We are a university research group that studies low-altitude flight with a person on board. We need a one-seat, battery-electric multirotor hoverbike: an open craft that a pilot straddles or sits in, that rises from a hard floor, hovers, moves at walking to cycling pace and lands on its own feet. We will build five a year for our own experiments, and we will change instruments, batteries and rotor drives often, so these must be reachable without taking the craft apart.

Ground crew stand close during run-up. Nobody beside the craft may be able to touch a turning blade from the side. A failure in the air must end in a landing and not in a fall. The pilot needs a way to cut all drive power by hand that doesn't depend on any computer.

Our chargers and test benches are built for a 52 V nominal supply. The craft is kept in a bay under a low deck. We fly on dry days, indoors and out, with dust and dew.

Our workshop is a light-metal shop that cuts, welds and machines, with some plastics work. It can't lay up shaped composite panels, and five craft a year don't justify large matched tooling.

| Need | Target or limit |
|---|---|
| Yearly volume | 5 |
| Pilot | 80 kg |
| Empty mass, batteries included | 120 kg |
| Supply | 52 V nominal |
| Power in hover | 49 kW |
| Time in hover | at least 5 min |
| Length, width, height | at most 3.6, 2.9 and 1.3 m |
| Failure of any one motor, battery or flight-control channel | can still land at once |
| Pilot's restraint | seat at 3 g down, belt at 9 g |
| Pilot's feet, bracing | 300 N |
| Blades | out of reach from the side |
| Weather | dry days, dust and dew |

**Design reasoning**

**What must be lifted**

The brief's 120 kg and an 80 kg pilot weigh 1,960 N. My weight sum comes out higher: about 136 kg, and 13 kg of cables. I therefore size the lift for 229 kg, or 2,250 N, and carry the excess as a shortfall.

**Decisions**

1. **Sixteen rotors in eight coaxial pairs.** A 30 by 13 inch propeller should lift about 255 N at 5,000 rpm and 10 N m, an estimate to be tested.
   - Eight single rotors give 8 × 255 = 2,040 N, too little to hover.
   - Sixteen side by side, at 840 mm pitch, need at least 0.87 × 16 × 0.84² = 9.8 m², however closely they are packed. The size limits give 3.6 × 2.9 = 10.4 m², too little for them and a pilot.
   - Four larger pairs, with 937 mm kept between them for the pilot, get rings about 980 mm wide. Their discs total some 2.8 m² against 3.6 m² here, so hovering would take about 14% more power.
   - Eight pairs lose about 15% to the shared air: 16 × 255 × 0.85 = 3,470 N, 1.54 times the weight.

2. **Three stations along each side, two in the nose.** The side rotors stand at x = ±870, 840 apart. The nose rotors stand at x = ±422, in line with the frame's side trusses, so their arms continue the trusses. The two levels are 152 mm apart, and 135 in the nose, which keeps the lowest blades above the guards' hem.

3. **A welded tube lattice carries everything.** A load-bearing shell would have to be a shaped laminate, which the shop can't make. Each side truss has two chords of 30 × 30 × 1.5 mm 6061-T6 with 20 mm diagonals. Cross tubes join the trusses at each side station, above and below.

4. **Arms of 30 × 45 × 1.5 mm 6061, taller than wide.** Peak thrust is 1.1 × 255 = 280 N. At the first root bolt, 435 mm from the axis, it bends the arm with 280 × 435 / 2,716 mm³ = 45 MPa. Each arm sits between two 1.9 mm gussets on two M8 bolts, 100 mm apart, and comes off with its motor. Its first mode is estimated at 2,450 to 3,000 rpm, under the hovering speed; the rotors pass it on the ground.

5. **Direct drive, motor under the arm.**
   - Hover needs 5,000 × √(2,250 / 3,470) = 4,030 rpm and 6.5 N m. The 83 × 32 mm stator is rated at 10 N m, with 11 for seconds.
   - Thrust pushes the hanging bell up through the shaft's collar into the lower 6901 bearing, which lies against a shoulder of the base. The upper bearing mainly guides.
   - The shaft is 420 stainless, hardened and ground to 12 mm, and slides into the bearings, so no fitting force passes through the balls.

6. **Four packs, cross-connected.** One pack would be one failure away from a fall. Each of the four 14-cell, 28 Ah packs feeds one rotor at four different stations, two turning each way. If a pack dies, every station keeps turning.
   - At the rating a motor draws 5,900 W / 52 V = 113 A. Its fuse is 125 A and its controller 150 A.
   - Four motors draw 452 A through a 500 A fuse and contactor. The pack can give 28 × 25 = 700 A.

7. **Power cut by hand.** Each contactor's coil hangs on its own pack, through its own poles of a key switch and a stop switch on the left console. No processor can open or hold it. The flight board has two lanes with their own regulators, though they share the board, both converters and some sensors; the second takes over the controllers by a separate bus. One failed board could drop the craft: each lane needs its own, with its own flight sensors.

8. **Guards as thin rings, shell as fairing.** An 800 mm bore leaves 20 mm round a 760 mm propeller. The rings are 1.5 mm ABS, with a square aluminium hoop in each hem to hold it off the blades.
   - The cowl is about 1.2 by 2 m. Formed sheet has no local thickening, so I cast the cowl in polyurethane: 2 mm, swelling to 6 at the sills where the pilot puts his hands. The hood is cast too, at an even 2 mm.
   - The smaller decks are formed ABS, 2.8 mm.

9. **Shell on rubber, dropped over the arms.** Every guard has a slot open at the bottom. Sixteen bobbins stand on tabs whose 11 mm holes give their M5 screws 3 mm each way, to even out the tip gaps. Links then shut the slots.

10. **Seat and feet.**
    - The bearer under hips and belt is 60 × 30 × 3 mm. At 9 g each belt end pulls 3,530 N, 162 mm from the bearer's end: 572 N m / 4,015 mm³ at the bolt holes = 142 MPa, against about 240 MPa yield. Beside the seat rails' welds it is 572 N m / 4,850 mm³ = 118 MPa, which is about the yield of the softened metal.
    - The toe board stands 100 mm over its support: 300 × 100 N mm on a 420 × 3.04 mm section gives 46 MPa with the load spread.

**Making, five craft a year**

- Lattice tubes and arms: sawn and drilled 6061, the lattice TIG welded. Skids: bent 25 × 2 mm tube.
- Gussets, tabs, links and pads: laser-cut 6061. Trays, seat, footwell and bulkhead: 5052 sheet, cut and, where needed, bent.
- Motor bases and bells: turned and milled 6061. Crush sleeves: turned.
- Cowl and hood: cast. Decks: vacuum formed and routed. Guards and skirts: ABS strip, bent hot.
- Shell mounts, guard spacers and switch cases: printed PA12, which needs no tools.
- Bus bars: copper, laser cut.
- Bought: stators, magnet rings, bearings, propellers, controllers, packs, contactors, fuses, joysticks, belt and sensors.

**Leads**

The upper motor's phase leads run inside its arm, drop through a 25 mm gap behind the arm's root and return inside the lower arm. Both controllers of a pair sit on the lower arm, in the rotors' wash. Supply pairs hang in straps along the trusses.

**Assembly and service**

1. Weld lattice and skids; fit sleeves and edge liners.
2. Build each motor, arm and propeller on the bench, slide the arm between its gussets and bolt it.
3. Fit avionics, bulkhead, seat, belt and footwell.
4. Raise the four trays from below, each with pack and switch case. They come out the same way with the shell on.
5. Fit consoles and strap the loom.
6. Bond the shell in a jig, lower it, set the tip gaps, screw it down from below and close the slots.

**Check against the brief**

- Volume, 5: **missed** on tooling. The thin cast walls of cowl and hood need large two-sided moulds; both must be formed over one-sided ones, with thicker sills bonded on, at some weight.
- Pilot, 80 kg: lift 1.54 times the weight by estimate; to be tested.
- Empty mass, 120 kg: **missed**. About 136 kg, 149 with cables. The packs are 36 kg of it, the shell about 26 and the motors about 24. I see no cheap cure: can the group accept this, and the power it takes?
- Supply, 52 V: met.
- Hover power, 49 kW: 16 × 6.5 N m × 422 rad/s / 0.89 motor efficiency = 49.3 kW by estimate, just over the limit, so **missed**; to be tested.
- Hover time, 5 min: 4 × 28 Ah × 52 V = 5.8 kWh; 80% of it lasts about 5.7 min. The margin is gone at 9% more thrust, since 1.09^1.5 = 5.7 / 5; to be tested with the blades' mesh and the other added weight on board.
- Size: met, at 3.24 × 2.55 × 1.15 m.
- One failure: in trim, thrust is estimated at 1.28 times the weight without one motor and 1.09 without one pack. The second is thin, so eight 14 Ah packs must replace the four, each on two opposite rotors, one turning each way: 1.09 × 14 / 12 = 1.27. The key and stop switches then need eight poles each, and the room for more switchgear in the trays is to be checked. Both failures, and the change of control lane, are to be tested.
- Restraint: to be tested. At 9 g the bearer has no margin beside the seat rails' welds, so its wall must be 5 mm: 572 N m / 6,780 mm³ = 84 MPa. The lower longerons take 3,530 N from each end of the bearer, between the braces' welds; their stress there must be worked out before release. Seat, belt and bolted joints are untested too.
- Feet, 300 N: met, with 46 MPa in the board when the load is spread, and under 50 MPa in the tube behind it, even with all the load on one foot. One foot pushing with 580 N on half the board's width would bring the board to about 180 MPa, close to yield.
- Blades: **missed**. The walls stop a hand that is pushed straight in, but the guards have no mesh above or below. The upper blades turn only about 25 mm under the outboard rims, so someone beside the craft can reach them over the rim, or the lower ones under the hem. Removable mesh above and below must keep fingers off them; its cost in lift and hover time is to be tested.
- Power cut by hand: met in the circuit; breaking the current under load is to be tested.
- Access: the packs come out from below with the shell on. Changing an arm there, with its propeller off, is to be tested. The avionics shelf also comes off downward, but the heads of its rear bolts lie under the seat's back, where they are hard to hold: nuts fixed on top of the bearer must replace them, with the bolts put in from below. The avionics box's lid and plugs lie there too; reaching them is to be tested.
- Weather: controllers are potted, and the switch cases have gaskets and drains. The motors are open, and their plain 6901 bearings have no seals and must get them; to be tested.
- Pace and landing: to be flown. No sum shows the skids' strength yet; the hardest touchdown they can take has to be calculated first.

Other trade-offs: cowl and hood are fairings and must not be stepped on, so the pilot needs a free-standing step that reaches over the side guards to the cockpit, and getting out without it is to be tested; a hand's push moves the sills by several millimetres. The centre of mass lies an estimated 40 mm behind the middle of the rotors, which costs some lift in trim.

**Next**

The model below shows none of the changes named above yet. They, the sums still owed for the lower longerons and the skids, and the group's answer on mass and power hold up its release. The sums above leave out the weight that the changes add, which costs lift and hover time and widens the misses in mass and power.

design.py (build123d, millimetres) builds the pieces and their assembly, and ends with product, the parts list, where each made piece names the folder of its shop programs. Its other words: bodies: what moves as one, the first standing still; joins: how the copies of a body hold; joints: a tree, each at 0 in the pose drawn; holds_by: the pair that keeps a setting, or hand, or load; cables: drawn only; order: each copy with the way it comes from, and how far; show: about six seconds of the product at work; in_place: wound, tied or threaded where it sits; carries: the load of its use; yearly: how many are made in a year; spec: the ratings, loads, sizes and flows of such a product; drives: what moves each axis; tools: tool points with their payload; balances: it walks, flies, swims or balances. Part 1 of 3:

FILE: design.py
"""One-seat electric multirotor hoverbike: eight guarded stations, each with a coaxial pair of rotors. The nose points to -y."""
import functools
import math
from bisect import bisect

from build123d import *


# ---------------------------------------------------------------- rotor stations
TRACK = 422  # half the distance between the nose rotors, the side trusses and the skids
NOSE_Y, NOSE_Z = -1175, 580  # nose rotors; z is the underside of the upper arm
SIDE_X, SIDE_Z = 870, 610
PITCH = 840  # from one side rotor to the next
SIDE_Y = [-PITCH / 2, PITCH / 2, 1.5 * PITCH]
LEVEL, NOSE_LEVEL = 152, 135  # upper to lower rotor of a pair; every blade stays above the hem

# ---------------------------------------------------------------- shell
BORE_R, GUARD_T, BOND = 400, 1.5, 0.1  # BOND: glue line
COWL_T, HOOD_T, DECK_T = 2, 2, 2.8  # walls as cast, and the decks' after forming
GUARD_R = BORE_R + GUARD_T
SKIRT_R = GUARD_R + BOND  # inside of the skirt
SKIRT_T, HEM_Z = 2, 366
WAIST_R = [260, 90, 830]  # hollows of the skirt: behind the nose guard, before the tail guard, and in the tail
WAIST_FLAT, BUTT, NOSE_BUTT = 8, 14, 6  # straight between two curves; angles on the middle and the nose guard at which the bands butt
GUARDS = {"nose": (TRACK, NOSE_Y), "forward": (SIDE_X, SIDE_Y[0]), "middle": (SIDE_X, SIDE_Y[1]), "tail": (SIDE_X, SIDE_Y[2])}
CROWN_Z, CROWN_FALL, BROW_Z = 695, 115, 557  # deck: height in the middle, fall to the side, height at the nose
NOSE_FALL_Y, TAIL_FALL_Y, TAIL_FALL = -500, 800, 0.35
PEAK_Y, MOUTH_Y = -540, 385  # ends of the cockpit
SILL_T, SILL_Y = 6, (PEAK_Y, MOUTH_Y - 25)  # the cowl's wall swells inward where the pilot lays his hands
# The body stands on the deck. A row: y, height of the middle, corner (x, height) that rounds the top, shoulder (x, height),
# x of the flank's corner, x of its foot, and how full the top is.
COWL_ROWS = (
    (-1600, 10, 14, 9, 34, 7, 60, 190, 0.7),
    (-1530, 65, 14, 64, 34, 59, 56, 175, 0.7),
    (-1400, 99, 18, 98, 44, 93, 66, 150, 0.7),
    (-1250, 125, 32, 123, 64, 121, 100, 175, 0.7),
    (-1100, 152, 43, 149, 86, 146, 140, 220, 0.7),
    (-950, 172, 56, 165, 116, 161, 166, 275, 0.7),
    (-820, 195, 66, 176, 150, 169, 180, 330, 0.7),
    (-720, 224, 74, 192, 180, 182, 222, 400, 0.7),
    (-630, 268, 80, 226, 201, 215, 268, 465, 0.7),
    (PEAK_Y, 322, 86, 278, 222, 270, 305, 510, 0.7),
    (-420, 250, 110, 212, 248, 196, 335, 540, 0.7),
    (-310, 190, 130, 160, 278, 146, 358, 555, 0.7),
    (-190, 130, 150, 105, 305, 94, 378, 565, 0.7),
    (-40, 90, 160, 70, 330, 61, 390, 570, 0.7),
    (160, 90, 170, 70, 342, 63, 390, 560, 0.7),
    (300, 105, 170, 86, 346, 76, 382, 535, 0.7),
    (MOUTH_Y, 135, 170, 114, 342, 100, 364, 510, 0.7),
)
HOOD_ROWS = (
    (MOUTH_Y, 411, 312, 415, *COWL_ROWS[-1][4:8], 0.86),
    (404, 434, 331, 438, 362, 108, 380, 510, 0.84),
    (436, 450, 342, 454, 381, 116, 396, 510, 0.82),
    (480, 452, 342, 456, 398, 124, 420, 515, 0.8),
    (580, 428, 320, 430, 436, 130, 488, 550, 0.77),
    (700, 378, 285, 378, 494, 120, 590, 640, 0.73),
    (820, 310, 275, 312, 572, 100, 700, 810, 0.7),
    (920, 246, 270, 248, 530, 80, 640, 780, 0.7),
    (1080, 138, 230, 140, 400, 48, 481, 610, 0.7),
    (1260, 36, 190, 36, 310, 13, 373, 490, 0.7),
    (1400, 0, 150, 0, 250, 0, 303, 430, 0.7),
    (1600, 0, 130, 0, 220, 0, 280, 400, 0.7),
)
FLANK_FULL, RIDGE = 0.7, 23  # RIDGE: half the width of the rounding on each ridge
BROW = [(250, -811), (186, -905), (150, -1020), (112, -1170), (84, -1300), (84, -1393)]  # the cowl's edge where it overhangs a nose guard
COWL_HALF = 612  # the cast cowl ends here and the formed decks begin
BROW_DIP = 26  # the guard's rim dips under the brow
SLOT_W, SEAM, PANEL_GAP = 40, 0.4, 0.15
LEAD_SLOT_W, LEAD_SLOT_TOP = 88, 42  # the slot is wider round the lower arm's leads
HOOP, TAIL_HOOP, HOOP_T, HOOP_ANGLE = 12, 15, 1, 346  # square tube in the hem of each guard, open at the slot
SEAM_STRAP, WAIST_STRAP, WAIST_STRAP_Y, JOGGLE = (40, 160), (30, 40), -772, 14  # backing under the butt seams
HOOD_STRAP_X, HOOD_STRAP_T = 450, 5
SPACER_D, SPACER_DROP, SPACER_HOLE = 12, 14, 4.5  # neighbouring guards are screwed together just under their rims
SPACER_PILOT = 3.4
NEIGHBOURS = [((-TRACK, NOSE_Y), GUARDS["nose"]), *zip(GUARDS.values(), list(GUARDS.values())[1:])]

# A printed frame edges each slot, and stands on two rubber bobbins; x and y are those of a station
MOUNT_X, MOUNT_OFFSET, MOUNT_W, MOUNT_T, MOUNT_RIB, MOUNT_BACK = 414, 78, 180, 1.5, 3, 425
TAB_T, TAB_W, TAB_HOLE, BOBBIN_D, BOBBIN_H, BOBBIN_STUD = 3.04, 24, 11, 20, 15, 10  # the hole leaves its M5 screw 3 mm each way
LINK_T, LINK_W, LINK_Y, LINK_Z = 3.04, 20, 53, 7  # a link shuts the slot at the hem; its screws, and its top over the hem

# ---------------------------------------------------------------- arms and lattice
# At a station x runs inboard from the rotor's axis, and z = 0 is the underside of the arm.
ARM_W, ARM_H, ARM_T = 30, 45, 1.5  # its first mode, 2450 to 3000 rpm, lies under every flying speed
ARM_TIP, ARM_ROOT = -45, 555
SLOT_TOP = ARM_H + 2  # of the guard's slot
ROOT_BOLTS = (435, 535)  # two M8
SLEEVES = {8: (12, 8.4), 5: (8, 5.3)}  # a crush sleeve stands round each bolt through a tube: its hole and its bore
ARM_SLEEVE_L = ARM_W - 0.2  # so that the gussets grip the arm
MOTOR_SCREWS = [(x, y) for x in (-20, 20) for y in (-7.5, 7.5)]  # four M5
KEY_HOLE = 9  # over each motor screw
LEAD_X, LEAD_Z, LEAD_HOLE, PEEP_X, PEEP_HOLE = 58, 25, 16, -22, 5
FEED_X, FEED_Z, TIE_X = 110, 32, 360  # where the upper motor's leads enter the lower arm, and where its own are tied
TUBE, TUBE_T, TUBE_R = 30, 1.5, 1  # square tube of the lattice
TRUSS_X = SIDE_X - TRACK  # where a longeron or the footrest crosses under the upper arm
TUBE_START = ARM_ROOT + 25  # the upper motor's leads rise through this gap
GUSSET_T, GUSSET_X = 1.9, (415, 660)
PLAY = 0.3  # of an arm between its gussets until it is bolted, and round a longeron in their windows
GUSSET_FACE = (ARM_W + PLAY) / 2 + GUSSET_T
LOOM_WINDOW = (513, -63, 106, 44)  # x, z, length and height
GUSSET_HOLE = (615, -61, 50, 90)  # lightens it
KEEL_Z = NOSE_Z - LEVEL  # underside of the lower longerons
FLOOR_Z = KEEL_Z + TUBE
LONGERON_Y = (NOSE_Y + TUBE_START, SIDE_Y[2] + 30)
UPPER_LONGERON_Y = (LONGERON_Y[0], SIDE_Y[2] + MOUNT_OFFSET + 15)
BRACE, BRACE_ANGLE = 20, 50  # diagonals of the side trusses
BRACE_NODES = [SIDE_Y[0] + PITCH * k / 4 for k in (1, 3, 5, 7)]
BEARER_Y, SEAT_BOLT_X, BELT_BOLT_X = (-253, 98, 372), 150, 245
BEARER_HALF = TRACK - TUBE / 2
SEAT_BEARER_W, SEAT_BEARER_T = 60, 3  # the middle one bears the pilot at 3 g and his belt at 9 g
RAIL_X, RAIL_Y = (-190, 0, 190), (BEARER_Y[0] + TUBE / 2, BEARER_Y[1] - SEAT_BEARER_W / 2)  # under the seat pan, which the pilot steps on
FLOOR_RAIL_Y = (-645, BEARER_Y[0] - TUBE / 2)  # carry the step and the footwell clear of the first pack
FOOTREST_Y, FOOTREST_HALF = NOSE_Y + TRUSS_X, TRACK + MOUNT_OFFSET + 15
BACK_POST_X, BACK_POST_TOP, BULKHEAD_BOLT_Z = 90, 1080, (762, 1040)
VENT, SKID_VENT = 3, 40  # a hole lets the air out of a tube that is welded shut

# ---------------------------------------------------------------- skids
SKID_D, SKID_T, SKID_BEND_R, SKID_RISE = 25, 2, 75, 45
SKID_FLAT = (-366, 905)  # corners on the floor
SKID_ENDS = (-580, 1225)  # where the ends come up under the longeron
STRUTS, STRUT_END = {"front": (-203, 20, 3), "rear": (632, 25, 3)}, 5  # y, diameter and wall; the sawn end over the runner's axis
RUNG_D, RUNG_Y = 22, -228
LEG_PAD_L, LEG_PAD_T = 70, 3.42  # takes each leg's load to the side walls of the longeron
LEG_TOP = KEEL_Z - LEG_PAD_T - SKID_D / 2  # over the runner's axis

# ---------------------------------------------------------------- motor and propeller
MOTOR_D, FLANGE_T, MOTOR_H = 92, 7, 50
BASE_VENTS, BELL_VENTS = (8, 35, 13), (8, 31.5, 18)  # count, radius, diameter
NOTCH_W, NOTCH_Z = 10, -43  # each vent of the bell opens through its rim
BEARING_BORE, BEARING_D, BEARING_W = 12, 24, 6  # 6901
SEAT_D, JOURNAL_D = BEARING_D - 0.01, BEARING_BORE - 0.01  # 24 M7 and 12 g5 for the 6901: the shaft slides in, and its screw clamps both inner rings
UPPER_BEARING_Z, LOWER_BEARING_Z = -12, -36
UPPER_SHOULDER_Z = UPPER_BEARING_Z - 0.5  # the upper bearing stops on the spacer, so the shaft's screw clamps nothing through the balls
BEARING_SPACER = (15, 12.2, UPPER_BEARING_Z - LOWER_BEARING_Z - BEARING_W)  # outside, bore and length
SHOULDER_D, TUBE_D, STATOR_STOP_D = 21, 32, 52  # centre tube of the base
STATOR_D, STATOR_Z, END_TURN = 83, (-41, -9), 3  # size 8332
TOOTH_W, COIL_W = 3.5, 6.6
RECESS_D, WEB_T = 85, 4.5  # room in the base for the winding
DOWEL_D, DOWEL_L, DOWEL_X = 3, 16, 20  # clocks the stator and takes its torque
RING_BORE, RING_Z, RING_SEAT = 88, (-39, -8), 90  # the ring's wall closes the magnets' flux
RING_PIN_D, RING_PIN_L, RING_PIN_Z, RING_PIN_ANGLES = 2, 4, -43, (22.5, 202.5)  # cross pins through rim and lip
BELL_RIM_Z, BELL_FACE_D = -47, 44
BOSS_D, BOSS_Z, LEDGE_D, BELL_GAP = 30, -40, 42, 1  # the bell's boss stands in the stator's bore; ledge and dish clear its core and winding
LEDGE_Z, DISH_Z = STATOR_Z[0] - BELL_GAP, STATOR_Z[0] - END_TURN - BELL_GAP
COLLAR_D, PILOT_D, PILOT_L, PRESS, CLAMP_GAP = 15.5, 10, 11, 0.03, 0.3  # shaft
PROP_D, HUB_D, HUB_T, HUB_CIRCLE, CAP_T = 760, 44, 12, 23, 3.04
BLADE = [(14, 30, 10, 0), (55, 46, 9, 22), (115, 74, 7, 22), (190, 72, 5.5, 15), (270, 56, 4, 11), (340, 40, 3, 9), (PROP_D / 2, 18, 1.6, 8)]  # radius, chord, thickness, pitch angle
BLADE_ANGLES = [-4, 60, 155, 90, 150, 70, 20, 110, -35, 50, 144, 60, 70, 160, 153, 65]
ESC_X, ESC_SIZE, ESC_EAR, ESC_PLATE = 230, (100, 44, 26), 58, 3  # both controllers of a pair lie on the lower arm, in the rotors' wash
ESC_SOCKET, POWER_Y, SIGNAL_Y, SIGNAL_OFFSET = ESC_SIZE[0] / 2 + 4, 33, 22, 14.5  # its sockets: their ends, and their places from the arm's middle

# ---------------------------------------------------------------- packs and switchgear
# In a tray x runs across the craft toward the switch box, and z = 0 is the top of its floor.
TRAYS = [(-345, 1), (-160, -1), (-5, 1), (545, -1)]  # y, and the side of the switch box
TRAY_Z, TRAY_W, TRAY_T, TRAY_LIP, TRAY_BOLT_Y = 332, 150, 1.52, 35, 50
SHIM_T = 1.9  # a tray goes up with this much room at each end; shims are picked to fill it
TRAY_HALF = BEARER_HALF - SHIM_T
TRAY_WINDOW, TRAY_WINDOW_X = (80, 90), (-335, -235, -135, -35, 97)  # lighten its floor
PACK, STOP_T, STOP_SQUEEZE = (420, 142, 88), 12, 3.5  # the bolted stop presses the pack into its foam
PACK_X = TRAY_T + STOP_T - STOP_SQUEEZE - TRAY_HALF
PACK_END = PACK_X + PACK[0]
ANGLE_T, ANGLE_SCREWS = 2.28, [(14, -45), (14, 45)]
STRAP_X = (-340, -70)
PLUG_X, PLUG_SIZE, PLUG_PITCH, PLUG_WINDOW, POLE_Y, POLE_Z = 195, (50, 48), 24, (44, 18), 37, 69.5
CASE_X, CASE_SIZE, CASE_T = 271, (260, 136, 88), 2
CASE_POSTS = [(CASE_X + x * 123, y * 61) for x in (-1, 1) for y in (-1, 1)]
GASKET_T, GASKET_GAP = 3, 2  # closed-cell foam under a lid, and what it is squeezed to
CASE_LID_Z = CASE_SIZE[2] + GASKET_GAP
DRAINS, DRAIN_D = [(160, 0), (364, -50)], 3
CONTACTOR_X, CONTACTOR_EARS, CONTACTOR_Z, COIL_Z = 272, 35, 14, 20
INSULATOR_D, INSULATOR_H, INSULATOR_THREAD = 25, 60, 18
BAR_Z, BAR_T, BAR_W, SPINE_W = CASE_T + INSULATOR_H, 3.04, 24, 20
LUG_T, LUG_L = BAR_T, 36
STUD_X, FUSE_PITCH, FUSE_T = (258, 286), 51, 1.5
TERMINALS = [(PLUG_X - PLUG_PITCH / 2, POLE_Y), (STUD_X[1], -POLE_Y)]
BRANCH_X, BRANCH_Y, BRANCH_POLES, BRANCH_FUSE_PITCH, BRANCH_FUSE_T = 363, (-12, 7, 26, 45), 25, 30, 1  # a fuse and a socket for each controller
SPINE_X = (BRANCH_X - BRANCH_POLES - BRANCH_FUSE_PITCH, BRANCH_X + BRANCH_POLES)  # of the plus and the minus bar
BRANCH_Z, LEAD_SOCKET, LEAD_SOCKET_FOOT, LEAD_SOCKET_DEPTH = BAR_Z + BAR_T, (26, 15, 38), 16, 10
PRECHARGE_AT, PRECHARGE_SIZE = (215, -10), (50, 30, 22)
CONTROL_X, MONITOR_AT = 290, (-278, -25)  # the control socket in the lid, and opposite it the pack's charge socket; the socket of its monitor
LOOM_X, LOOM_Z, PAIR = (340, 358, 376, 394), 540, 9  # lanes of the power leads along each truss, and the pitch of a pair
CROSSING_Y, CROSSING_STRAP_X = (52, 62), 180  # pairs from the left and the right box cross the craft this far from a cross tube
TAIL_CROSSING_Y = (22, 31)  # and this far where the skirt comes close
LOOM_STRAP_Y = [-260, *BRACE_NODES[1:]]  # straps take the loom's weight off its plugs
SIGNAL_X, SIGNAL_Z, CONSOLE_LEAD_Z = (309, 313, 317, 321), 524, 500

# ---------------------------------------------------------------- cockpit
BULKHEAD_T, BULKHEAD_Z = 1.21, 662
BULKHEAD_Y = SIDE_Y[1] + TUBE / 2 - BULKHEAD_T  # its front face
PAD_Z, FOAM_T = 780, 25
EYELET_X, EYELET_Z, EYELET_D = 205, 706, 8  # small holes in the bulkhead, under the pad
SEAT_T, SEAT_W, SEAT_BACK_W = 2.28, 420, 290
SEAT_LINE = [(-397, 0), (130, 0), (345, 278), (BULKHEAD_Y - SEAT_T / 2, 278), (BULKHEAD_Y - SEAT_T / 2, 318)]  # y, height over the pan
SEAT_BACK_ANGLE = math.degrees(math.atan2(SEAT_LINE[2][1], SEAT_LINE[2][0] - SEAT_LINE[1][0]))
SEAT_CUSHION, BACK_CUSHION = (-285, 120), (42, 362)  # from and to along pan and back
STICK_X, STICK_Y, STICK_SWING, STICK_PIVOT, STICK_SQUARE, STICK_MOUTH = 250, -70, 20, -10, 50, 44
CONSOLE_T, CONSOLE_W, CONSOLE_BOLT_Y, SWITCH_Y = 3.04, 80, 92, -60
OUTRIGGER_X = (STICK_X - CONSOLE_W / 2, BEARER_HALF)  # two tubes carry each console
MASTER_Y, MASTER_D, MASTER_DEPTH = 54, 22, 50  # master switch on the left console, charge socket on the right
FOOTWELL_T, FOOTWELL_Y, FOOTWELL_BOLT_Y, TOE_Z, TOE_BOLT_X = 3.04, (-650, -440), -470, (535, 680), 150  # floor, and the upright toe board
FOOTWELL_BEND_R = 3.5
KNEE_PAD, KNEE_X = (150, TUBE), 130  # on the cross tube under the pilot's legs
DISPLAY_SIZE, DISPLAY_SCREW_X, DISPLAY_TILT, DISPLAY_STEM, DISPLAY_BRACKET = (110, 70, 22), 25, 30, 80, (70, 80, 2.28)

# ---------------------------------------------------------------- avionics
SHELF_T, AVIONICS_Y, DAMPER_H = 1.52, 280, 12
BOX_SIZE, BOX_T, BOX_PAD, BOX_PAD_H, BOX_CORNER_R = (130, 110, 30), 3, 12, 13, 5
BOARD_SIZE = (120, 100, 1.6)
BOARD_HOLES = [(x, y) for x in (-55, 55) for y in (-45, 45)]
SOCKET_X, SOCKET_PITCH = (46, 36), 11.5  # two rows of sockets on each side: eight for motors outside, six for the rest inside
INNER_SOCKETS = {"converter": -3, "stick": -2, "front pack": -1, "console": 0, "rear pack": 1, "sensor": 2}  # console: display on the left, arming switch on the right
BOX_Z = KEEL_Z + DAMPER_H
CONVERTER_AT, CONVERTER_EARS = (110, 185), 34
LIDAR_Y, LIDAR_EARS = 160, 22
LID_T = 1.21


# ================================================================ shell
UP, DOWN = (Align.CENTER, Align.CENTER, Align.MIN), (Align.CENTER, Align.CENTER, Align.MAX)


def deck_z(x, y):
    """Height of the crowned deck."""
    nose = max(NOSE_FALL_Y - y, 0) / (NOSE_FALL_Y - NOSE_Y + GUARD_R)
    tail = max(y - TAIL_FALL_Y, 0) / (SIDE_Y[2] + GUARD_R - TAIL_FALL_Y)
    return BROW_Z + (CROWN_Z - BROW_Z - CROWN_FALL * (x / (SIDE_X + BORE_R)) ** 2) * (1 - nose**2 - TAIL_FALL * tail**2)


@functools.cache
def row_at(rows, y):
    """The row at y, on curves through the given rows that never overshoot them."""
    k = min(max(bisect([r[0] for r in rows], y) - 1, 0), len(rows) - 2)
    step = rows[k + 1][0] - rows[k][0]
    t, out = (y - rows[k][0]) / step, []
    for i in range(1, len(rows[0])):
        rates = [(b[i] - a[i]) / (b[0] - a[0]) for a, b in zip(rows, rows[1:])]
        slopes = [rates[0], *(2 * p * q / (p + q) if p * q > 0 else 0 for p, q in zip(rates, rates[1:])), rates[-1]]
        out.append((1 + 2 * t) * (1 - t) ** 2 * rows[k][i] + t * t * (3 - 2 * t) * rows[k + 1][i] + step * t * (1 - t) * ((1 - t) * slopes[k] - t * slopes[k + 1]))
    return out


def skin_curves(row, reach):
    """Half a section as (start, corner, end, fullness): middle ridge, top, shoulder ridge, flank, and the deck out to x = reach."""
    top, corner_x, corner_h, shoulder_x, shoulder_h, flank_x, foot_x, full = row
    peak, corner, shoulder, flank = complex(0, top), complex(corner_x, corner_h), complex(shoulder_x, shoulder_h), complex(flank_x, 0)
    a, b, c = (p + (q - p) * RIDGE / math.hypot(abs(q - p), RIDGE) for p, q in ((peak, corner), (shoulder, corner), (shoulder, flank)))
    crest = (peak + a) / 2
    return [(1j * crest.imag, crest, a, 0.6), (a, corner, b, full), (b, shoulder, c, 0.6), (c, flank, foot_x, FLANK_FULL), (foot_x, (foot_x + reach) / 2, reach, 2 / 3)]


def skin_point(curve, y, u):
    a, corner, b, full = curve
    p = a * (1 - u) ** 3 + 3 * u * (1 - u) * ((1 - u) * (a + full * (corner - a)) + u * (b + full * (corner - b))) + b * u**3
    return Vector(p.real, y, deck_z(p.real, y) + p.imag)


def skin_z(x, y):
    """Height of the skin over a place of the plan."""
    row = row_at(COWL_ROWS if y < MOUTH_Y else HOOD_ROWS, y)
    if abs(x) >= row[6]:
        return deck_z(x, y)
    curve, low, high = next(c for c in skin_curves(row, 0) if c[2].real >= abs(x)), 0, 1
    for _ in range(20):
        point = skin_point(curve, y, (low + high) / 2)
        low, high = ((low + high) / 2, high) if point.X < abs(x) else (low, (low + high) / 2)
    return point.Z


def sill_swell(y, k, u):
    """What a sill adds to the wall at u along the section's k-th curve: it runs out fore and aft, and down the flank."""
    along = (y - SILL_Y[0]) / (SILL_Y[1] - SILL_Y[0])
    return (SILL_T - COWL_T) * math.sin(math.pi * along) * (1, 1, 1, 1 - u, 0)[k] if 0 < along < 1 else 0


def skin_strips(rows, y, reach, depth):
    """Points along each curve of the half section at y, depth under the outer face; an underside lies deeper at the sills."""
    def under(k, u):
        at, foot = lambda y, u: skin_point(skin_curves(row_at(rows, y), reach)[k], y, u), y
        for _ in range(2):
            point = at(foot, u)
            aft = (at(foot + 0.01, u) - point) * 100
            down = aft.cross((at(foot, u + 1e-4) - point) * 1e4).normalized() * (depth + sill_swell(y, k, u) if depth else 0)
            foot = y - down.Y
        return point + down + aft * (y - point.Y - down.Y)

    strips = []
    for k, count in enumerate((3, 6, 3, 4, 3)):
        strips.append([strips[-1][-1] if strips else Vector(0, y, under(0, 0).Z), *(under(k, u) for u in spread(0, 1, count)[1:])])
    return strips


def spread(first, last, count, power=1):
    return [first + (last - first) * (k / count) ** power for k in range(count + 1)]


def radial(centre, radius, angle):
    return Vector(centre) + Vector(radius, 0).rotate(Axis.Z, angle)


def azimuth(start, end):
    return math.degrees(math.atan2(tuple(end)[1] - tuple(start)[1], tuple(end)[0] - tuple(start)[0]))


def waist(first, second, radius):
    """A hollow of the skirt between two guards: its centre, and the angles at which it leaves the first and meets the second."""
    a, b = Vector(GUARDS[first]), Vector(GUARDS[second])
    span = math.hypot(SKIRT_R + radius, WAIST_FLAT)
    centre = radial(a, span, azimuth(a, b) - math.degrees(math.acos((b - a).length / 2 / span)))
    skew = math.degrees(math.atan2(WAIST_FLAT, SKIRT_R + radius))
    return centre, azimuth(a, centre) - skew, azimuth(b, centre) + skew


def skirt_arcs():
    """The inside of the left skirt from nose to tail: centre, radius (negative in a hollow) and the outward direction at both ends. Straights join the arcs."""
    (fore, fore_from, fore_to), (aft, aft_from, aft_to) = waist("nose", "forward", WAIST_R[0]), waist("middle", "tail", WAIST_R[1])
    span = math.hypot(SKIRT_R + WAIST_R[2], WAIST_FLAT)
    tail = Vector(0, SIDE_Y[2] + math.sqrt(span**2 - SIDE_X**2))
    tail_from = azimuth(GUARDS["tail"], tail) - math.degrees(math.asin(WAIST_FLAT / span))
    return [(GUARDS["nose"], SKIRT_R, -90, fore_from), (fore, -WAIST_R[0], fore_from, fore_to), (GUARDS["forward"], SKIRT_R, fore_to, 0),
            (GUARDS["middle"], SKIRT_R, 0, aft_from), (aft, -WAIST_R[1], aft_from, aft_to), (GUARDS["tail"], SKIRT_R, aft_to, tail_from), (tail, -WAIST_R[2], tail_from, 90)]


def skirt_line(arcs, out, start=None):
    """The arcs and the straights between them, out beyond the skirt's inside; start: x at which a straight begins on the nose."""
    edges, last = [], None if start is None else Vector(start, NOSE_Y - SKIRT_R - out)
    for centre, radius, first, end in arcs:
        points = [radial(centre, radius + out, a) for a in (first, (first + end) / 2, end)]
        edges += ([] if last is None else [Edge.make_line(last, points[0])]) + [Edge.make_three_point_arc(*points)]
        last = points[-1]
    return edges


@functools.cache
def deck_plan():
    """All the deck from above: the skirt's inside less the guards and the cockpit."""
    with BuildSketch() as opening:
        with BuildLine():
            ends = [radial(GUARDS["nose"], SKIRT_R, azimuth(GUARDS["nose"], p) + inset) for p, inset in ((BROW[0], 3), (BROW[-1], -3))]
            arc = ThreePointArc(ends[1], radial(GUARDS["nose"], SKIRT_R, 0), ends[0])
            Spline(ends[0], *BROW[1:-1], ends[1], tangents=[arc % 1, arc % 0])
        make_face()
    with BuildSketch() as cockpit:
        with BuildLine():
            sill = Spline(*((row_at(COWL_ROWS, y)[3] - 3, y) for y in spread(PEAK_Y, MOUTH_Y, 16)))
            Polyline(sill @ 1, (0, MOUTH_Y), (0, PEAK_Y - 22), (20, PEAK_Y - 22), sill @ 0)
        make_face()
        fillet(cockpit.vertices().filter_by_position(Axis.X, 10, 300), 6)
    with BuildSketch() as plan:
        edges = skirt_line(skirt_arcs(), -BOND, 0)
        add(Face(Wire([*edges, Edge.make_line(edges[-1] @ 1, edges[0] @ 0)])))
        add([opening.sketch, cockpit.sketch], mode=Mode.SUBTRACT)
        with Locations(*list(GUARDS.values())[1:]):
            Circle(SKIRT_R, mode=Mode.SUBTRACT)
        for centre, radius, start, end in skirt_arcs():  # the tips between guard and skirt end blunt
            for angle in (start, end) if radius > 0 else ():
                with Locations(radial(centre, radius, angle)):
                    Rectangle(10, 60 if angle % 90 == 0 else 48, rotation=angle, mode=Mode.SUBTRACT)
        mirror(about=Plane.YZ)
    return plan.sketch


# Cast and formed panels: rows, lofting stations, and the stretches of x and y that each covers.
PANELS = {
    "cowl": (COWL_ROWS, spread(-1585, 400, 66, 1.15), (-COWL_HALF, COWL_HALF), (-1600, MOUTH_Y - PANEL_GAP)),
    "hood": (HOOD_ROWS, spread(MOUTH_Y - 13, 1560, 36, 2)[3:], (-1090, 1090), (MOUTH_Y, 1600)),
    "waist deck": (COWL_ROWS, spread(-1110, -680, 6), (COWL_HALF + PANEL_GAP, 1000), (NOSE_Y, SIDE_Y[0])),
    "side deck": (COWL_ROWS, spread(-410, 410, 2), (COWL_HALF + PANEL_GAP, 1280), SIDE_Y[:2]),
}


def panel_lines(name, side, under):
    """Lines across a panel's outer face or its underside, one list of edges for each station; they reach a little past its trimmed edge."""
    rows, stations, (inner, outer), _ = PANELS[name]
    depth, lines = under * {"cowl": COWL_T, "hood": HOOD_T}.get(name, DECK_T), []
    for y in stations:
        if inner > 0:
            strips = [[Vector(side * x, y, deck_z(x, y) - depth) for x in spread(inner - 10, outer + 10, 3)][::side]]
        else:
            strips = skin_strips(rows, y, outer + 10, depth)
            strips = [[Vector(-p.X, p.Y, p.Z) for p in s[::-1]] for s in strips[::-1]] + strips
        lines.append([Edge.make_spline(s, parameters=list(range(len(s)))) for s in strips])
    return lines


def panel_plan(name, side=1):
    _, _, (left, right), (front, back) = PANELS[name]
    with BuildSketch() as plan:
        add(deck_plan())
        with Locations((side * (left + right) / 2, (front + back) / 2)):
            Rectangle(right - left, back - front, mode=Mode.INTERSECT)
    return plan.sketch.faces().sort_by(SortBy.AREA)[-1]


def panel(name, side=1):
    sections = [Face(Wire([*outer, Edge.make_line(outer[-1] @ 1, inner[-1] @ 1), *inner[::-1], Edge.make_line(inner[0] @ 0, outer[0] @ 0)]))
                for outer, inner in zip(panel_lines(name, side, False), panel_lines(name, side, True))]
    outline = panel_plan(name, side)
    with BuildPart() as part:
        loft(sections, clean=False)
        extrude(outline, amount=1300, dir=(0, 0, 1), mode=Mode.INTERSECT, clean=False)
    return part.part


def make_cowl():
    return panel("cowl")


def make_hood():
    return panel("hood")


def make_left_waist_deck():
    return panel("waist deck")


def make_right_waist_deck():
    return panel("waist deck", -1)


def make_left_side_deck():
    return panel("side deck")


def make_right_side_deck():
    return panel("side deck", -1)


def levels_of(name):
    """Undersides of a station's upper and lower arm."""
    return (NOSE_Z, NOSE_Z - NOSE_LEVEL) if name == "nose" else (SIDE_Z, SIDE_Z - LEVEL)


def slot_of(name):
    """The slot through which a guard drops over its two arms: its direction, and width and height of its two steps."""
    upper, lower = levels_of(name)
    return 90 if name == "nose" else 180, [(SLOT_W, upper + SLOT_TOP - HEM_Z), (LEAD_SLOT_W, lower + LEAD_SLOT_TOP - HEM_Z)]


def spacer_z(a, b):
    return round(min(deck_z(*tuple(radial(p, GUARD_R, azimuth(p, q)))[:2]) for p, q in ((a, b), (b, a)))) - SPACER_DROP


def spacer_length(a, b):
    return math.dist(a, b) - 2 * GUARD_R


def spacer_holes(name):
    """Direction and height of the screws that tie a left guard to its neighbours."""
    return [(azimuth(p, q), spacer_z(a, b) - HEM_Z) for a, b in NEIGHBOURS for p, q in ((a, b), (b, a)) if p == GUARDS[name]]


def rim_z(name, angle):
    """Height of a left guard's rim."""
    point = radial(GUARDS[name], GUARD_R, angle)
    start, end = azimuth(GUARDS[name], BROW[0]), azimuth(GUARDS[name], BROW[-1])
    t = (angle - start) % 360 / ((end - start) % 360)
    if name == "nose" and t < 1:
        first, last = (skin_z(*p) - deck_z(*p) for p in (BROW[0], BROW[-1]))
        return deck_z(point.X, point.Y) + first * (1 - t) + last * t - BROW_DIP * math.sin(math.pi * t)
    return skin_z(point.X, point.Y)


def rim_line(name, radius, side, start):
    """A twelfth of the rim."""
    points = [radial((0, 0), radius, a) + Vector(0, 0, rim_z(name, a) - HEM_Z) for a in range(start, start + 31, 2)]
    return Edge.make_spline([Vector(side * p.X, p.Y, p.Z) for p in points], parameters=list(range(len(points))))


def guard(name, side):
    """A strip rolled to a ring; its seam lies over the slot."""
    way, steps = slot_of(name)
    rim = Shell([Face.make_surface_from_curves(rim_line(name, BORE_R - 4, side, a), rim_line(name, GUARD_R + 4, side, a)) for a in range(0, 360, 30)])
    with BuildPart() as part:
        with BuildSketch():
            Circle(GUARD_R)
            Circle(BORE_R, mode=Mode.SUBTRACT)
            with PolarLocations(BORE_R, 1, 90 + side * (way - 90)):
                Rectangle(20, SEAM, mode=Mode.SUBTRACT)
        extrude(amount=500)
        split(bisect_by=rim, keep=Keep.BOTH)
        add(part.solids().sort_by(lambda solid: solid.bounding_box().min.Z)[0], mode=Mode.REPLACE)
        with PolarLocations(BORE_R, 1, 90 + side * (way - 90)):
            for width, height in steps:
                Box(20, width, height, align=UP, mode=Mode.SUBTRACT)
        for angle, height in spacer_holes(name):
            with PolarLocations(BORE_R, 1, 90 + side * (angle - 90)), Locations((0, 0, height)):
                Cylinder(SPACER_HOLE / 2, 20, rotation=(0, 90, 0), mode=Mode.SUBTRACT)
    return part.part


def make_left_nose_guard():
    return guard("nose", 1)


def make_right_nose_guard():
    return guard("nose", -1)


def make_left_forward_guard():
    return guard("forward", 1)


def make_right_forward_guard():
    return guard("forward", -1)


def make_left_middle_guard():
    return guard("middle", 1)


def make_right_middle_guard():
    return guard("middle", -1)


def make_left_tail_guard():
    return guard("tail", 1)


def make_right_tail_guard():
    return guard("tail", -1)


def band_arcs(name):
    """The arcs of the nose band, or of the left front or rear one. They butt on the nose and middle guards, which back the seams, and in the middle of the tail."""
    arcs, gap = skirt_arcs(), math.degrees(BOND / SKIRT_R)
    if name == "nose":
        return [((-TRACK, NOSE_Y), SKIRT_R, -180 - NOSE_BUTT, -90), (*arcs[0][:3], NOSE_BUTT)]
    if name == "front":
        return [(*arcs[0][:2], NOSE_BUTT + gap, arcs[0][3]), *arcs[1:3], (*arcs[3][:3], BUTT)]
    return [(*arcs[3][:2], BUTT + gap, arcs[3][3]), *arcs[4:6], (*arcs[6][:3], 90 + math.degrees(BOND / 2 / WAIST_R[2]))]


def band_line(name, out):
    return skirt_line(band_arcs(name), out)


def band_top(name, out, side=1):
    """The upper edge of a band, which follows the deck; it runs a little past both ends."""
    line = Wire(band_line(name, 0))
    places = [(line @ 0 - (line % 0) * line.length / 300, line % 0), *((line @ t, line % t) for t in spread(0, 1, 300)), (line @ 1 + (line % 1) * line.length / 300, line % 1)]
    return Edge.make_spline([Vector(side * (p.X + out * t.Y), p.Y - out * t.X, skin_z(p.X, p.Y) - HEM_Z) for p, t in places], parameters=list(range(len(places))))


def band(name, side=1):
    inner, outer = band_line(name, 0), band_line(name, SKIRT_T)
    plan = Face(Wire([*inner, Edge.make_line(inner[-1] @ 1, outer[-1] @ 1), *outer[::-1], Edge.make_line(outer[0] @ 0, inner[0] @ 0)]))
    top = Face.make_surface_from_curves(band_top(name, -3, side), band_top(name, SKIRT_T + 3, side))
    with BuildPart() as part:
        extrude(plan if side > 0 else plan.mirror(Plane.YZ), amount=400, dir=(0, 0, 1))
        split(bisect_by=top, keep=Keep.BOTH)
        add(part.solids().sort_by(lambda solid: solid.bounding_box().min.Z)[0], mode=Mode.REPLACE)
    return part.part


def make_nose_skirt():
    return band("nose")


def make_left_front_skirt():
    return band("front")


def make_right_front_skirt():
    return band("front", -1)


def make_left_rear_skirt():
    return band("rear")


def make_right_rear_skirt():
    return band("rear", -1)


def mount(name):
    """Bonded to a guard round its slot; drawn in a station's frame."""
    hem, steps, foot = HEM_Z - levels_of(name)[0], slot_of(name)[1], TAB_T + BOBBIN_H
    back = (Align.MAX, Align.CENTER, Align.MIN)
    with BuildPart() as part:
        with Locations((MOUNT_BACK, 0, foot)), GridLocations(0, (MOUNT_W + LEAD_SLOT_W) / 2, 1, 2):  # feet
            Box(40, (MOUNT_W - LEAD_SLOT_W) / 2, ARM_H - foot, align=back)
            with Locations((-2, 0, 4)):
                Box(40, (MOUNT_W - LEAD_SLOT_W) / 2 - 4, ARM_H, align=back, mode=Mode.SUBTRACT)
        with BuildSketch(Plane.XY.offset(hem)):
            with Locations((BORE_R, 0)):
                Rectangle(60, MOUNT_W)
            Circle(SKIRT_R + MOUNT_T, mode=Mode.INTERSECT)
        extrude(amount=ARM_H - hem)
        with Locations((BORE_R, 0, hem + 50)), GridLocations(0, MOUNT_W, 1, 2):  # narrower between hoop and feet
            Box(60, 56, -hem - 75, align=UP, mode=Mode.SUBTRACT)
        with Locations((MOUNT_BACK, 0, hem)), GridLocations(0, LEAD_SLOT_W + MOUNT_RIB, 1, 2):  # ribs
            Box(40, MOUNT_RIB, SLOT_TOP - hem, align=back)
        with Locations((MOUNT_BACK, 0, ARM_H)):  # header
            Box(40, LEAD_SLOT_W + 2 * MOUNT_RIB, SLOT_TOP + 2 - ARM_H, align=back)
        with Locations((MOUNT_X, 0, foot)), GridLocations(0, 2 * MOUNT_OFFSET, 1, 2):
            Cylinder(7, 13, align=UP)
            Hole(3, 13)
        with Locations((MOUNT_BACK + MOUNT_RIB, 0, hem)), GridLocations(0, 2 * LINK_Y, 1, 2):  # seats of the link
            Box(40, 2 * LINK_Y - LEAD_SLOT_W, LINK_Z + 12, align=back)
        with Locations((MOUNT_X, 0, hem)):
            Box(LINK_W + PLAY, MOUNT_W, LINK_Z, align=UP, mode=Mode.SUBTRACT)
            with GridLocations(0, 2 * LINK_Y, 1, 2):
                Hole(3, LINK_Z + 12)
            for width, height in steps:
                Box(60, width, height, align=UP, mode=Mode.SUBTRACT)
        Cylinder(SKIRT_R, -3 * hem, rotation=(0, 0, 180), mode=Mode.SUBTRACT)
    return part.part


def make_shell_mount():
    return mount("forward")


def make_nose_mount():
    return mount("nose")


def make_slot_link():
    with BuildPart() as part:
        with BuildSketch():
            RectangleRounded(LINK_W, 2 * LINK_Y + LINK_W, 2)
            with GridLocations(0, 2 * LINK_Y, 1, 2):
                Circle(2.75, mode=Mode.SUBTRACT)
        extrude(amount=LINK_T)
    return part.part


def make_mount_tab():
    """Welded on top of a longeron or the footrest; the origin is under the bobbin."""
    with BuildPart() as part:
        with BuildSketch():
            with Locations((-TAB_HOLE, 0)):
                RectangleRounded(TRUSS_X - MOUNT_X + 2 * TAB_HOLE, TAB_W, 4, align=(Align.MIN, Align.CENTER))
            Circle(TAB_HOLE / 2, mode=Mode.SUBTRACT)
        extrude(amount=TAB_T)
    return part.part


def make_bobbin():
    top = BOBBIN_H + BOBBIN_STUD
    return turned((5, 0), (BOBBIN_D, 0), (BOBBIN_D, BOBBIN_H), (5, BOBBIN_H), (5, top), (0, top), (0, 7), (5, 7))


def hoop_radius(size):
    return BORE_R - BOND - size / 2


def hoop(size):
    """Keeps the hem of a knocked guard off the blades."""
    with BuildPart() as part:
        with BuildSketch(Plane.XZ), Locations((hoop_radius(size), 0)):
            RectangleRounded(size, size, HOOP_T / 2)
            Rectangle(size - 2 * HOOP_T, size - 2 * HOOP_T, mode=Mode.SUBTRACT)
        revolve(axis=Axis.Z, revolution_arc=HOOP_ANGLE)
    return part.part


def make_guard_hoop():
    return hoop(HOOP)


def make_tail_hoop():
    return hoop(TAIL_HOOP)


def spacer(pair):
    with BuildPart() as part:
        Cylinder(SPACER_D / 2, spacer_length(*pair))
        Hole(SPACER_PILOT / 2)
    return part.part


def make_nose_spacer():
    return spacer(NEIGHBOURS[0])


def make_waist_spacer():
    return spacer(NEIGHBOURS[1])


def make_side_spacer():
    return spacer(NEIGHBOURS[2])


def plate(width, length, thickness, corner):
    with BuildPart() as part:
        with BuildSketch():
            RectangleRounded(width, length, corner)
        extrude(amount=thickness)
    return part.part


def make_seam_strap():
    return plate(*SEAM_STRAP, SKIRT_T, 3)


def joggled_strap(width, length):
    """Lies under a deck toward +x, and steps up to the thinner cowl."""
    deck, cowl = SKIRT_T / 2, SKIRT_T / 2 + COWL_T - DECK_T
    section = folded([(-JOGGLE - width / 2, cowl), (-JOGGLE, cowl), (-1, deck), (width / 2, deck)], SKIRT_T, 20)
    with BuildPart() as part:
        extrude(Plane.XZ * section, amount=length / 2, both=True)
    return part.part


def make_deck_strap():
    return joggled_strap(*SEAM_STRAP)


def make_waist_strap():
    return joggled_strap(*WAIST_STRAP)


def hood_strap(side):
    """Follows the flank under the seam between cowl and hood."""
    sections = []
    for y in spread(MOUTH_Y - SEAM_STRAP[0] / 2, MOUTH_Y + SEAM_STRAP[0] / 2, 8):
        rows, wall = (COWL_ROWS, COWL_T) if y < MOUTH_Y else (HOOD_ROWS, HOOD_T)
        flanks = [skin_strips(rows, y, COWL_HALF, wall + 2 * BOND + t)[3] for t in (0, HOOD_STRAP_T)]
        outer, inner = (Edge.make_spline([Vector(side * p.X, p.Y, p.Z) for p in s], parameters=list(range(len(s)))) for s in flanks)
        sections.append(Face(Wire([outer, Edge.make_line(outer @ 1, inner @ 1), inner, Edge.make_line(inner @ 0, outer @ 0)])))
    with BuildPart() as part:
        loft(sections, ruled=True)
        split(bisect_by=Plane((side * HOOD_STRAP_X, 0, 0), z_dir=(-side, 0, 0)))
    return part.part


def make_left_hood_strap():
    return hood_strap(1)


def make_right_hood_strap():
    return hood_strap(-1)


# ================================================================ arms and lattice
def sleeved(bolt, along, *places):
    """Bolt holes through a lattice tube, opened up in the near wall for a sleeve that stands on the far one."""
    return [(at, along, d, depth) for at in places for d, depth in zip(SLEEVES[bolt][::-1], (TUBE, 4))]


def lower_longeron_holes(side):
    return sleeved(5, (side, 0, 0), *((-side * TUBE / 2, y + way * TRAY_BOLT_Y, 0) for y, _ in TRAYS for way in (-1, 1)))


# Drilled holes: where the drill enters, its direction, diameter and depth.
BEARER_HOLES = sleeved(8, (0, 0, -1), *((side * SEAT_BOLT_X, 0, TUBE / 2) for side in (-1, 1)))
SEAT_BEARER_HOLES = BEARER_HOLES + sleeved(8, (0, 0, -1), *((side * BELT_BOLT_X, 0, TUBE / 2) for side in (-1, 1)))
FLOOR_RAIL_HOLES = sleeved(5, (0, 0, -1), (0, FOOTWELL_BOLT_Y, TUBE / 2))
FOOTREST_HOLES = sleeved(5, (0, 1, 0), *((side * TOE_BOLT_X, -TUBE / 2, 0) for side in (-1, 1)))
BACK_POST_HOLES = sleeved(5, (0, 1, 0), *((0, -TUBE / 2, z) for z in BULKHEAD_BOLT_Z))
OUTRIGGER_HOLES = sleeved(5, (0, 0, -1), (STICK_X, 0, TUBE / 2))
RAIL_HOLES = [((0, sum(RAIL_Y) / 2, -TUBE / 2), (0, 0, 1), VENT, 4)]
BRACE_HOLES = [((BRACE / 2, 0, 0), (-1, 0, 0), VENT, 4)]
STRUT_HOLES = {name: [((0, d / 2, KEEL_Z - 60), (0, -1, 0), VENT, 5)] for name, (_, d, _) in STRUTS.items()}
RUNG_HOLES = [((0, RUNG_D / 2, 0), (0, -1, 0), VENT, 5)]
BRACE_HALF = (LEVEL - TUBE) / 2 / math.cos(math.radians(BRACE_ANGLE))


ARM_HOLES = [*(((x, -ARM_W / 2, ARM_H / 2), (0, 1, 0), SLEEVES[8][0], ARM_W) for x in ROOT_BOLTS),
             *(((x, y, 0), (0, 0, 1), 5.5, 4) for x, y in MOTOR_SCREWS),
             *(((x, y, ARM_H), (0, 0, -1), KEY_HOLE, 4) for x, y in MOTOR_SCREWS)]
LOWER_ARM_HOLES = [*ARM_HOLES, ((FEED_X, ARM_W / 2, FEED_Z), (0, -1, 0), LEAD_HOLE, 4),
                   *(((ESC_X + way * ESC_EAR, -ARM_W / 2, ARM_H / 2), (0, 1, 0), 4.5, ARM_W) for way in (-1, 1))]


def upper_arm_holes(hand):
    return [*ARM_HOLES, ((LEAD_X, hand * ARM_W / 2, LEAD_Z), (0, -hand, 0), LEAD_HOLE, 4), ((PEEP_X, -hand * ARM_W / 2, LEAD_Z), (0, hand, 0), PEEP_HOLE, 4)]


def drills(holes):
    return [Solid.make_cylinder(d / 2, depth, Plane(at, z_dir=along)) for at, along, d, depth in holes]


def box_tube(plane, start, end, holes=(), width=TUBE, height=TUBE, wall=TUBE_T):
    with BuildPart() as part:
        with BuildSketch(plane.offset(start)):
            RectangleRounded(width, height, TUBE_R)
            Rectangle(width - 2 * wall, height - 2 * wall, mode=Mode.SUBTRACT)
        extrude(amount=end - start)
        if holes:
            add(drills(holes), mode=Mode.SUBTRACT)
    return part.part


def arm(holes):
    return box_tube(Plane.YZ.shift_origin((0, 0, ARM_H / 2)), ARM_TIP, ARM_ROOT, holes, ARM_W, ARM_H, ARM_T)


def make_left_hand_arm():
    return arm(upper_arm_holes(1))


def make_right_hand_arm():
    return arm(upper_arm_holes(-1))


def make_lower_arm():
    return arm(LOWER_ARM_HOLES)


def make_upper_longeron():
    return box_tube(Plane.ZX, *UPPER_LONGERON_Y)


def make_left_lower_longeron():
    return box_tube(Plane.ZX, *LONGERON_Y, lower_longeron_holes(1))


def make_right_lower_longeron():
    return box_tube(Plane.ZX, *LONGERON_Y, lower_longeron_holes(-1))


def make_cross_tube():
    return box_tube(Plane.YZ, TUBE_START - SIDE_X, SIDE_X - TUBE_START)


def make_bearer():
    return box_tube(Plane.YZ, -BEARER_HALF, BEARER_HALF, BEARER_HOLES)


def make_seat_bearer():
    return box_tube(Plane.YZ, -BEARER_HALF, BEARER_HALF, SEAT_BEARER_HOLES, SEAT_BEARER_W, TUBE, SEAT_BEARER_T)


def make_floor_rail():
    return box_tube(Plane.ZX, *FLOOR_RAIL_Y, FLOOR_RAIL_HOLES)


def make_seat_rail():
    return box_tube(Plane.ZX, *RAIL_Y, RAIL_HOLES)

def make_outrigger():
    return box_tube(Plane.YZ, *OUTRIGGER_X, OUTRIGGER_HOLES)


def make_tube_plug():
    with BuildPart() as part:
        Box(TUBE, TUBE, 4, align=UP)
        fillet(part.edges().group_by(Axis.Z)[1] + part.edges().group_by(Axis.Z)[2], 2)
        Box(TUBE - 2 * TUBE_T, TUBE - 2 * TUBE_T, 12, align=DOWN)
        Box(TUBE - 7, TUBE - 7, 12, align=DOWN, mode=Mode.SUBTRACT)
    return part.part


def make_footrest():
    return box_tube(Plane.YZ, -FOOTREST_HALF, FOOTREST_HALF, FOOTREST_HOLES)


def make_back_post():
    return box_tube(Plane.XY, FLOOR_Z, BACK_POST_TOP, BACK_POST_HOLES)


def make_brace():
    stock = box_tube(Plane.XY, -BRACE_HALF - BRACE, BRACE_HALF + BRACE, BRACE_HOLES, BRACE, BRACE)
    with BuildPart() as part:
        add(stock)
        Box(100, 400, LEVEL - TUBE, rotation=(-BRACE_ANGLE, 0, 0), mode=Mode.INTERSECT)
    return part.part


def ring(outside, bore, height):
    with BuildPart() as part:
        Cylinder(outside / 2, height, align=UP)
        Hole(bore / 2)
    return part.part


def sleeve_outside(bolt, length):
    d = SLEEVES[bolt][0] - 0.1
    return [(d - 0.6, length), (d, length - 0.3), (d, 0)]


def sleeve(bolt, length):
    return turned(*sleeve_outside(bolt, length), (SLEEVES[bolt][1], 0), (SLEEVES[bolt][1], length))


def make_arm_sleeve():
    return sleeve(8, ARM_SLEEVE_L)


def make_bearer_sleeve():
    return sleeve(8, TUBE - TUBE_T)


def make_seat_sleeve():
    return sleeve(8, TUBE - SEAT_BEARER_T)


def make_lattice_sleeve():
    return sleeve(5, TUBE - TUBE_T)


def gusset(level):
    x, z, length, height = LOOM_WINDOW
    with BuildPart() as part:
        with BuildSketch():
            with Locations((GUSSET_X[0], -LEVEL)):
                RectangleRounded(GUSSET_X[1] - GUSSET_X[0], LEVEL + ARM_H, 8, align=(Align.MIN, Align.MIN))
            with Locations((TRUSS_X, -TUBE)):  # the tube lies on the window's sill
                Rectangle(TUBE + 2 * PLAY, TUBE + 2 * PLAY, align=(Align.CENTER, Align.MIN), mode=Mode.SUBTRACT)
            with Locations((x, z)):
                RectangleRounded(length, height, 6, mode=Mode.SUBTRACT)
            with Locations(GUSSET_HOLE[:2]):
                RectangleRounded(*GUSSET_HOLE[2:], 20, mode=Mode.SUBTRACT)
            with Locations([(bolt, ARM_H / 2 - drop) for bolt in ROOT_BOLTS for drop in (0, level)]):
                Circle(4.2, mode=Mode.SUBTRACT)
        extrude(amount=GUSSET_T)
    return part.part


def make_gusset():
    return gusset(LEVEL)


def make_nose_gusset():
    return gusset(NOSE_LEVEL)


# ================================================================ skids; z = 0 is the axis of the runner
def skid_corners():
    slope = math.tan(math.radians(SKID_RISE))
    knees = [(end, abs(end - flat) * slope) for end, flat in zip(SKID_ENDS, SKID_FLAT)]
    return [(SKID_ENDS[0], LEG_TOP), knees[0], (SKID_FLAT[0], 0), (SKID_FLAT[1], 0), knees[1], (SKID_ENDS[1], LEG_TOP)]


def make_skid():
    corners = skid_corners()
    with BuildPart() as part:
        with BuildLine(Plane.YZ):
            FilletPolyline(*corners, radius=SKID_BEND_R)
        with BuildSketch(Plane((0, *corners[0]))):
            Circle(SKID_D / 2)
            Circle(SKID_D / 2 - SKID_T, mode=Mode.SUBTRACT)
        sweep()
        with Locations((0, corners[0][0], corners[0][1] - SKID_VENT)):
            Cylinder(VENT / 2, 2 * SKID_D, rotation=(90, 0, 0), mode=Mode.SUBTRACT)
    return part.part


def strut(name):
    _, d, wall = STRUTS[name]
    with BuildPart() as part:
        with BuildSketch(Plane.XY.offset(STRUT_END)):
            Circle(d / 2)
            Circle(d / 2 - wall, mode=Mode.SUBTRACT)
        extrude(amount=LEG_TOP - STRUT_END)
        Cylinder(SKID_D / 2 + 0.05, 50, rotation=(90, 0, 0), mode=Mode.SUBTRACT)
        add(drills(STRUT_HOLES[name]), mode=Mode.SUBTRACT)
    return part.part


def make_front_strut():
    return strut("front")


def make_rear_strut():
    return strut("rear")


def make_leg_pad():
    return plate(TUBE, LEG_PAD_L, LEG_PAD_T, 4)


def make_skid_rung():
    with BuildPart() as part:
        with BuildSketch(Plane.YZ):
            Circle(RUNG_D / 2)
            Circle(RUNG_D / 2 - SKID_T, mode=Mode.SUBTRACT)
        extrude(amount=TRACK, both=True)
        with GridLocations(2 * TRACK, 0, 2, 1):
            Cylinder(SKID_D / 2 + 0.05, 50, rotation=(90, 0, 90), mode=Mode.SUBTRACT)
        add(drills(RUNG_HOLES), mode=Mode.SUBTRACT)
    return part.part


# ================================================================ motor; z = 0 is the face that lies against the arm
def turned(*profile):
    """A solid of revolution from (diameter, z) corners."""
    with BuildPart() as part:
        with BuildSketch(Plane.XZ):
            Polygon(*((d / 2, z) for d, z in profile), align=None)
        revolve(axis=Axis.Z)
    return part.part


# Outlines for the lathe, from the free end toward the chuck. Glued seats are 0.05 under size.
BASE_OUTSIDE = [(TUBE_D - 1.05, LOWER_BEARING_Z), (TUBE_D - 0.05, LOWER_BEARING_Z + 0.5), (TUBE_D - 0.05, STATOR_Z[1]), (STATOR_STOP_D, STATOR_Z[1]), (STATOR_STOP_D, -FLANGE_T), (MOTOR_D, -FLANGE_T)]
BASE_TOP = [(MOTOR_D - 4, 0), (MOTOR_D, -2)]
LOWER_SEAT = [(BEARING_D + 1, LOWER_BEARING_Z), (SEAT_D, LOWER_BEARING_Z + 0.5), (SEAT_D, LOWER_BEARING_Z + BEARING_W), (SHOULDER_D, LOWER_BEARING_Z + BEARING_W)]
UPPER_SEAT = [(BEARING_D + 1, 0), (SEAT_D, -0.5), (SEAT_D, UPPER_SHOULDER_Z), (SHOULDER_D, UPPER_SHOULDER_Z)]
BELL_CONE = [(BELL_FACE_D, -MOTOR_H), (MOTOR_D, BELL_RIM_Z)]
BELL_DISH = [(RING_SEAT, RING_Z[0]), (RING_SEAT, DISH_Z), (LEDGE_D, DISH_Z), (LEDGE_D, LEDGE_Z), (BOSS_D, LEDGE_Z), (BOSS_D, BOSS_Z), (BEARING_BORE + 1, BOSS_Z), (BEARING_BORE, BOSS_Z - 0.5)]
SHAFT_TOP = UPPER_BEARING_Z + BEARING_W - CLAMP_GAP
SHAFT_JOURNAL = [(BEARING_BORE - 1, SHAFT_TOP), (JOURNAL_D, SHAFT_TOP - 0.5), (JOURNAL_D, LOWER_BEARING_Z), (COLLAR_D, LOWER_BEARING_Z)]
SHAFT_NOSE = [(PILOT_D - 1.05, -MOTOR_H - PILOT_L), (PILOT_D - 0.05, 0.5 - MOTOR_H - PILOT_L), (PILOT_D - 0.05, 0.5 - MOTOR_H), (BEARING_BORE - 1, 0.5 - MOTOR_H),
              (BEARING_BORE + PRESS, 1.5 - MOTOR_H), (BEARING_BORE + PRESS, BOSS_Z), (COLLAR_D, BOSS_Z)]
SHAFT_THREAD, SHAFT_DRILLED = 12, 15  # M5 in each end
RING_PIN_HOLES = [(tuple(radial((0, 0, RING_PIN_Z), MOTOR_D / 2, a)), tuple(radial((0, 0), -1, a)), RING_PIN_D, RING_PIN_L + 1) for a in RING_PIN_ANGLES]


def make_motor_base():
    blank = turned(*BASE_OUTSIDE, *BASE_TOP[::-1], *UPPER_SEAT, *LOWER_SEAT[::-1])
    with BuildPart() as part:
        add(blank)
        with BuildSketch(Plane.XY.offset(-FLANGE_T)):
            Circle(RECESS_D / 2)
            Circle(STATOR_STOP_D / 2, mode=Mode.SUBTRACT)
        extrude(amount=FLANGE_T - WEB_T, mode=Mode.SUBTRACT)
        with Locations((DOWEL_X, 0)):
            Hole(DOWEL_D / 2)
        with PolarLocations(BASE_VENTS[1], BASE_VENTS[0]):
            Hole(BASE_VENTS[2] / 2)
        with Locations(MOTOR_SCREWS):
            Hole(2.5)
    return part.part


def make_motor_bell():
    blank = turned((MOTOR_D, RING_Z[0]), *BELL_CONE[::-1], (BEARING_BORE, -MOTOR_H), *BELL_DISH[::-1])
    with BuildPart() as part:
        add(blank)
        with PolarLocations(BELL_VENTS[1], BELL_VENTS[0]):
            Hole(BELL_VENTS[2] / 2)
            with Locations((0, 0, NOTCH_Z)):
                Box(20, NOTCH_W, 10, align=(Align.MIN, Align.CENTER, Align.MAX), mode=Mode.SUBTRACT)
        add(drills(RING_PIN_HOLES), mode=Mode.SUBTRACT)
        with PolarLocations(HUB_CIRCLE / 2, 4, 45):
            Hole(2)
    return part.part


def make_motor_shaft():
    """Thrust goes from the bell through the collar into the lower bearing. The screw in the nose keeps a hot bell against the collar."""
    tapped = [(5, 0), (5, SHAFT_THREAD), (4.2, SHAFT_THREAD), (4.2, SHAFT_DRILLED), (0, SHAFT_DRILLED + 1.26)]
    return turned(*SHAFT_JOURNAL, *SHAFT_NOSE[::-1], *((d, SHAFT_NOSE[0][1] + depth) for d, depth in tapped), *((d, SHAFT_TOP - depth) for d, depth in tapped[::-1]))


def make_bearing_spacer():
    return ring(*BEARING_SPACER)


def make_stator():
    height = STATOR_Z[1] - STATOR_Z[0]
    with BuildPart() as part:
        with Locations((0, 0, sum(STATOR_Z) / 2)):
            Cylinder(STATOR_STOP_D / 2, height)
            with PolarLocations(32.5, 24):
                Box(15, TOOTH_W, height)
                Box(11.5, COIL_W, height + 2 * END_TURN)
            with PolarLocations(STATOR_D / 2 - 1.2, 24):
                Box(2, 8, height)
        Hole(TUBE_D / 2)
        chamfer(part.edges().filter_by(GeomType.CIRCLE).filter_by(lambda e: e.radius == TUBE_D / 2), 0.5)
        with Locations((DOWEL_X, 0)):
            Hole(DOWEL_D / 2 + 0.05)
    return part.part


def make_magnet_ring():
    """Its shoulder stands on the bell's rim, and its lip is bonded inside it."""
    with BuildPart() as part:
        with Locations((0, 0, RING_Z[0])):
            Cylinder(MOTOR_D / 2, RING_Z[1] - RING_Z[0], align=UP)
            Cylinder((RING_SEAT - 0.05) / 2, RING_Z[0] - DISH_Z - BOND, align=DOWN)
        chamfer(part.edges().group_by(Axis.Z)[0] + part.edges().group_by(Axis.Z)[-1], 0.4)
        Hole(RING_BORE / 2)
        with Locations((0, 0, sum(STATOR_Z) / 2)):
            with PolarLocations(STATOR_D / 2 + 1.6, 28):
                Box(2.2, 7, STATOR_Z[1] - STATOR_Z[0])
        add(drills(RING_PIN_HOLES), mode=Mode.SUBTRACT)
    return part.part


def make_bearing_inner_ring():
    return turned((BEARING_BORE + 0.6, 0), (15.8, 0), (15.8, BEARING_W), (BEARING_BORE, BEARING_W), (BEARING_BORE, 0.3))
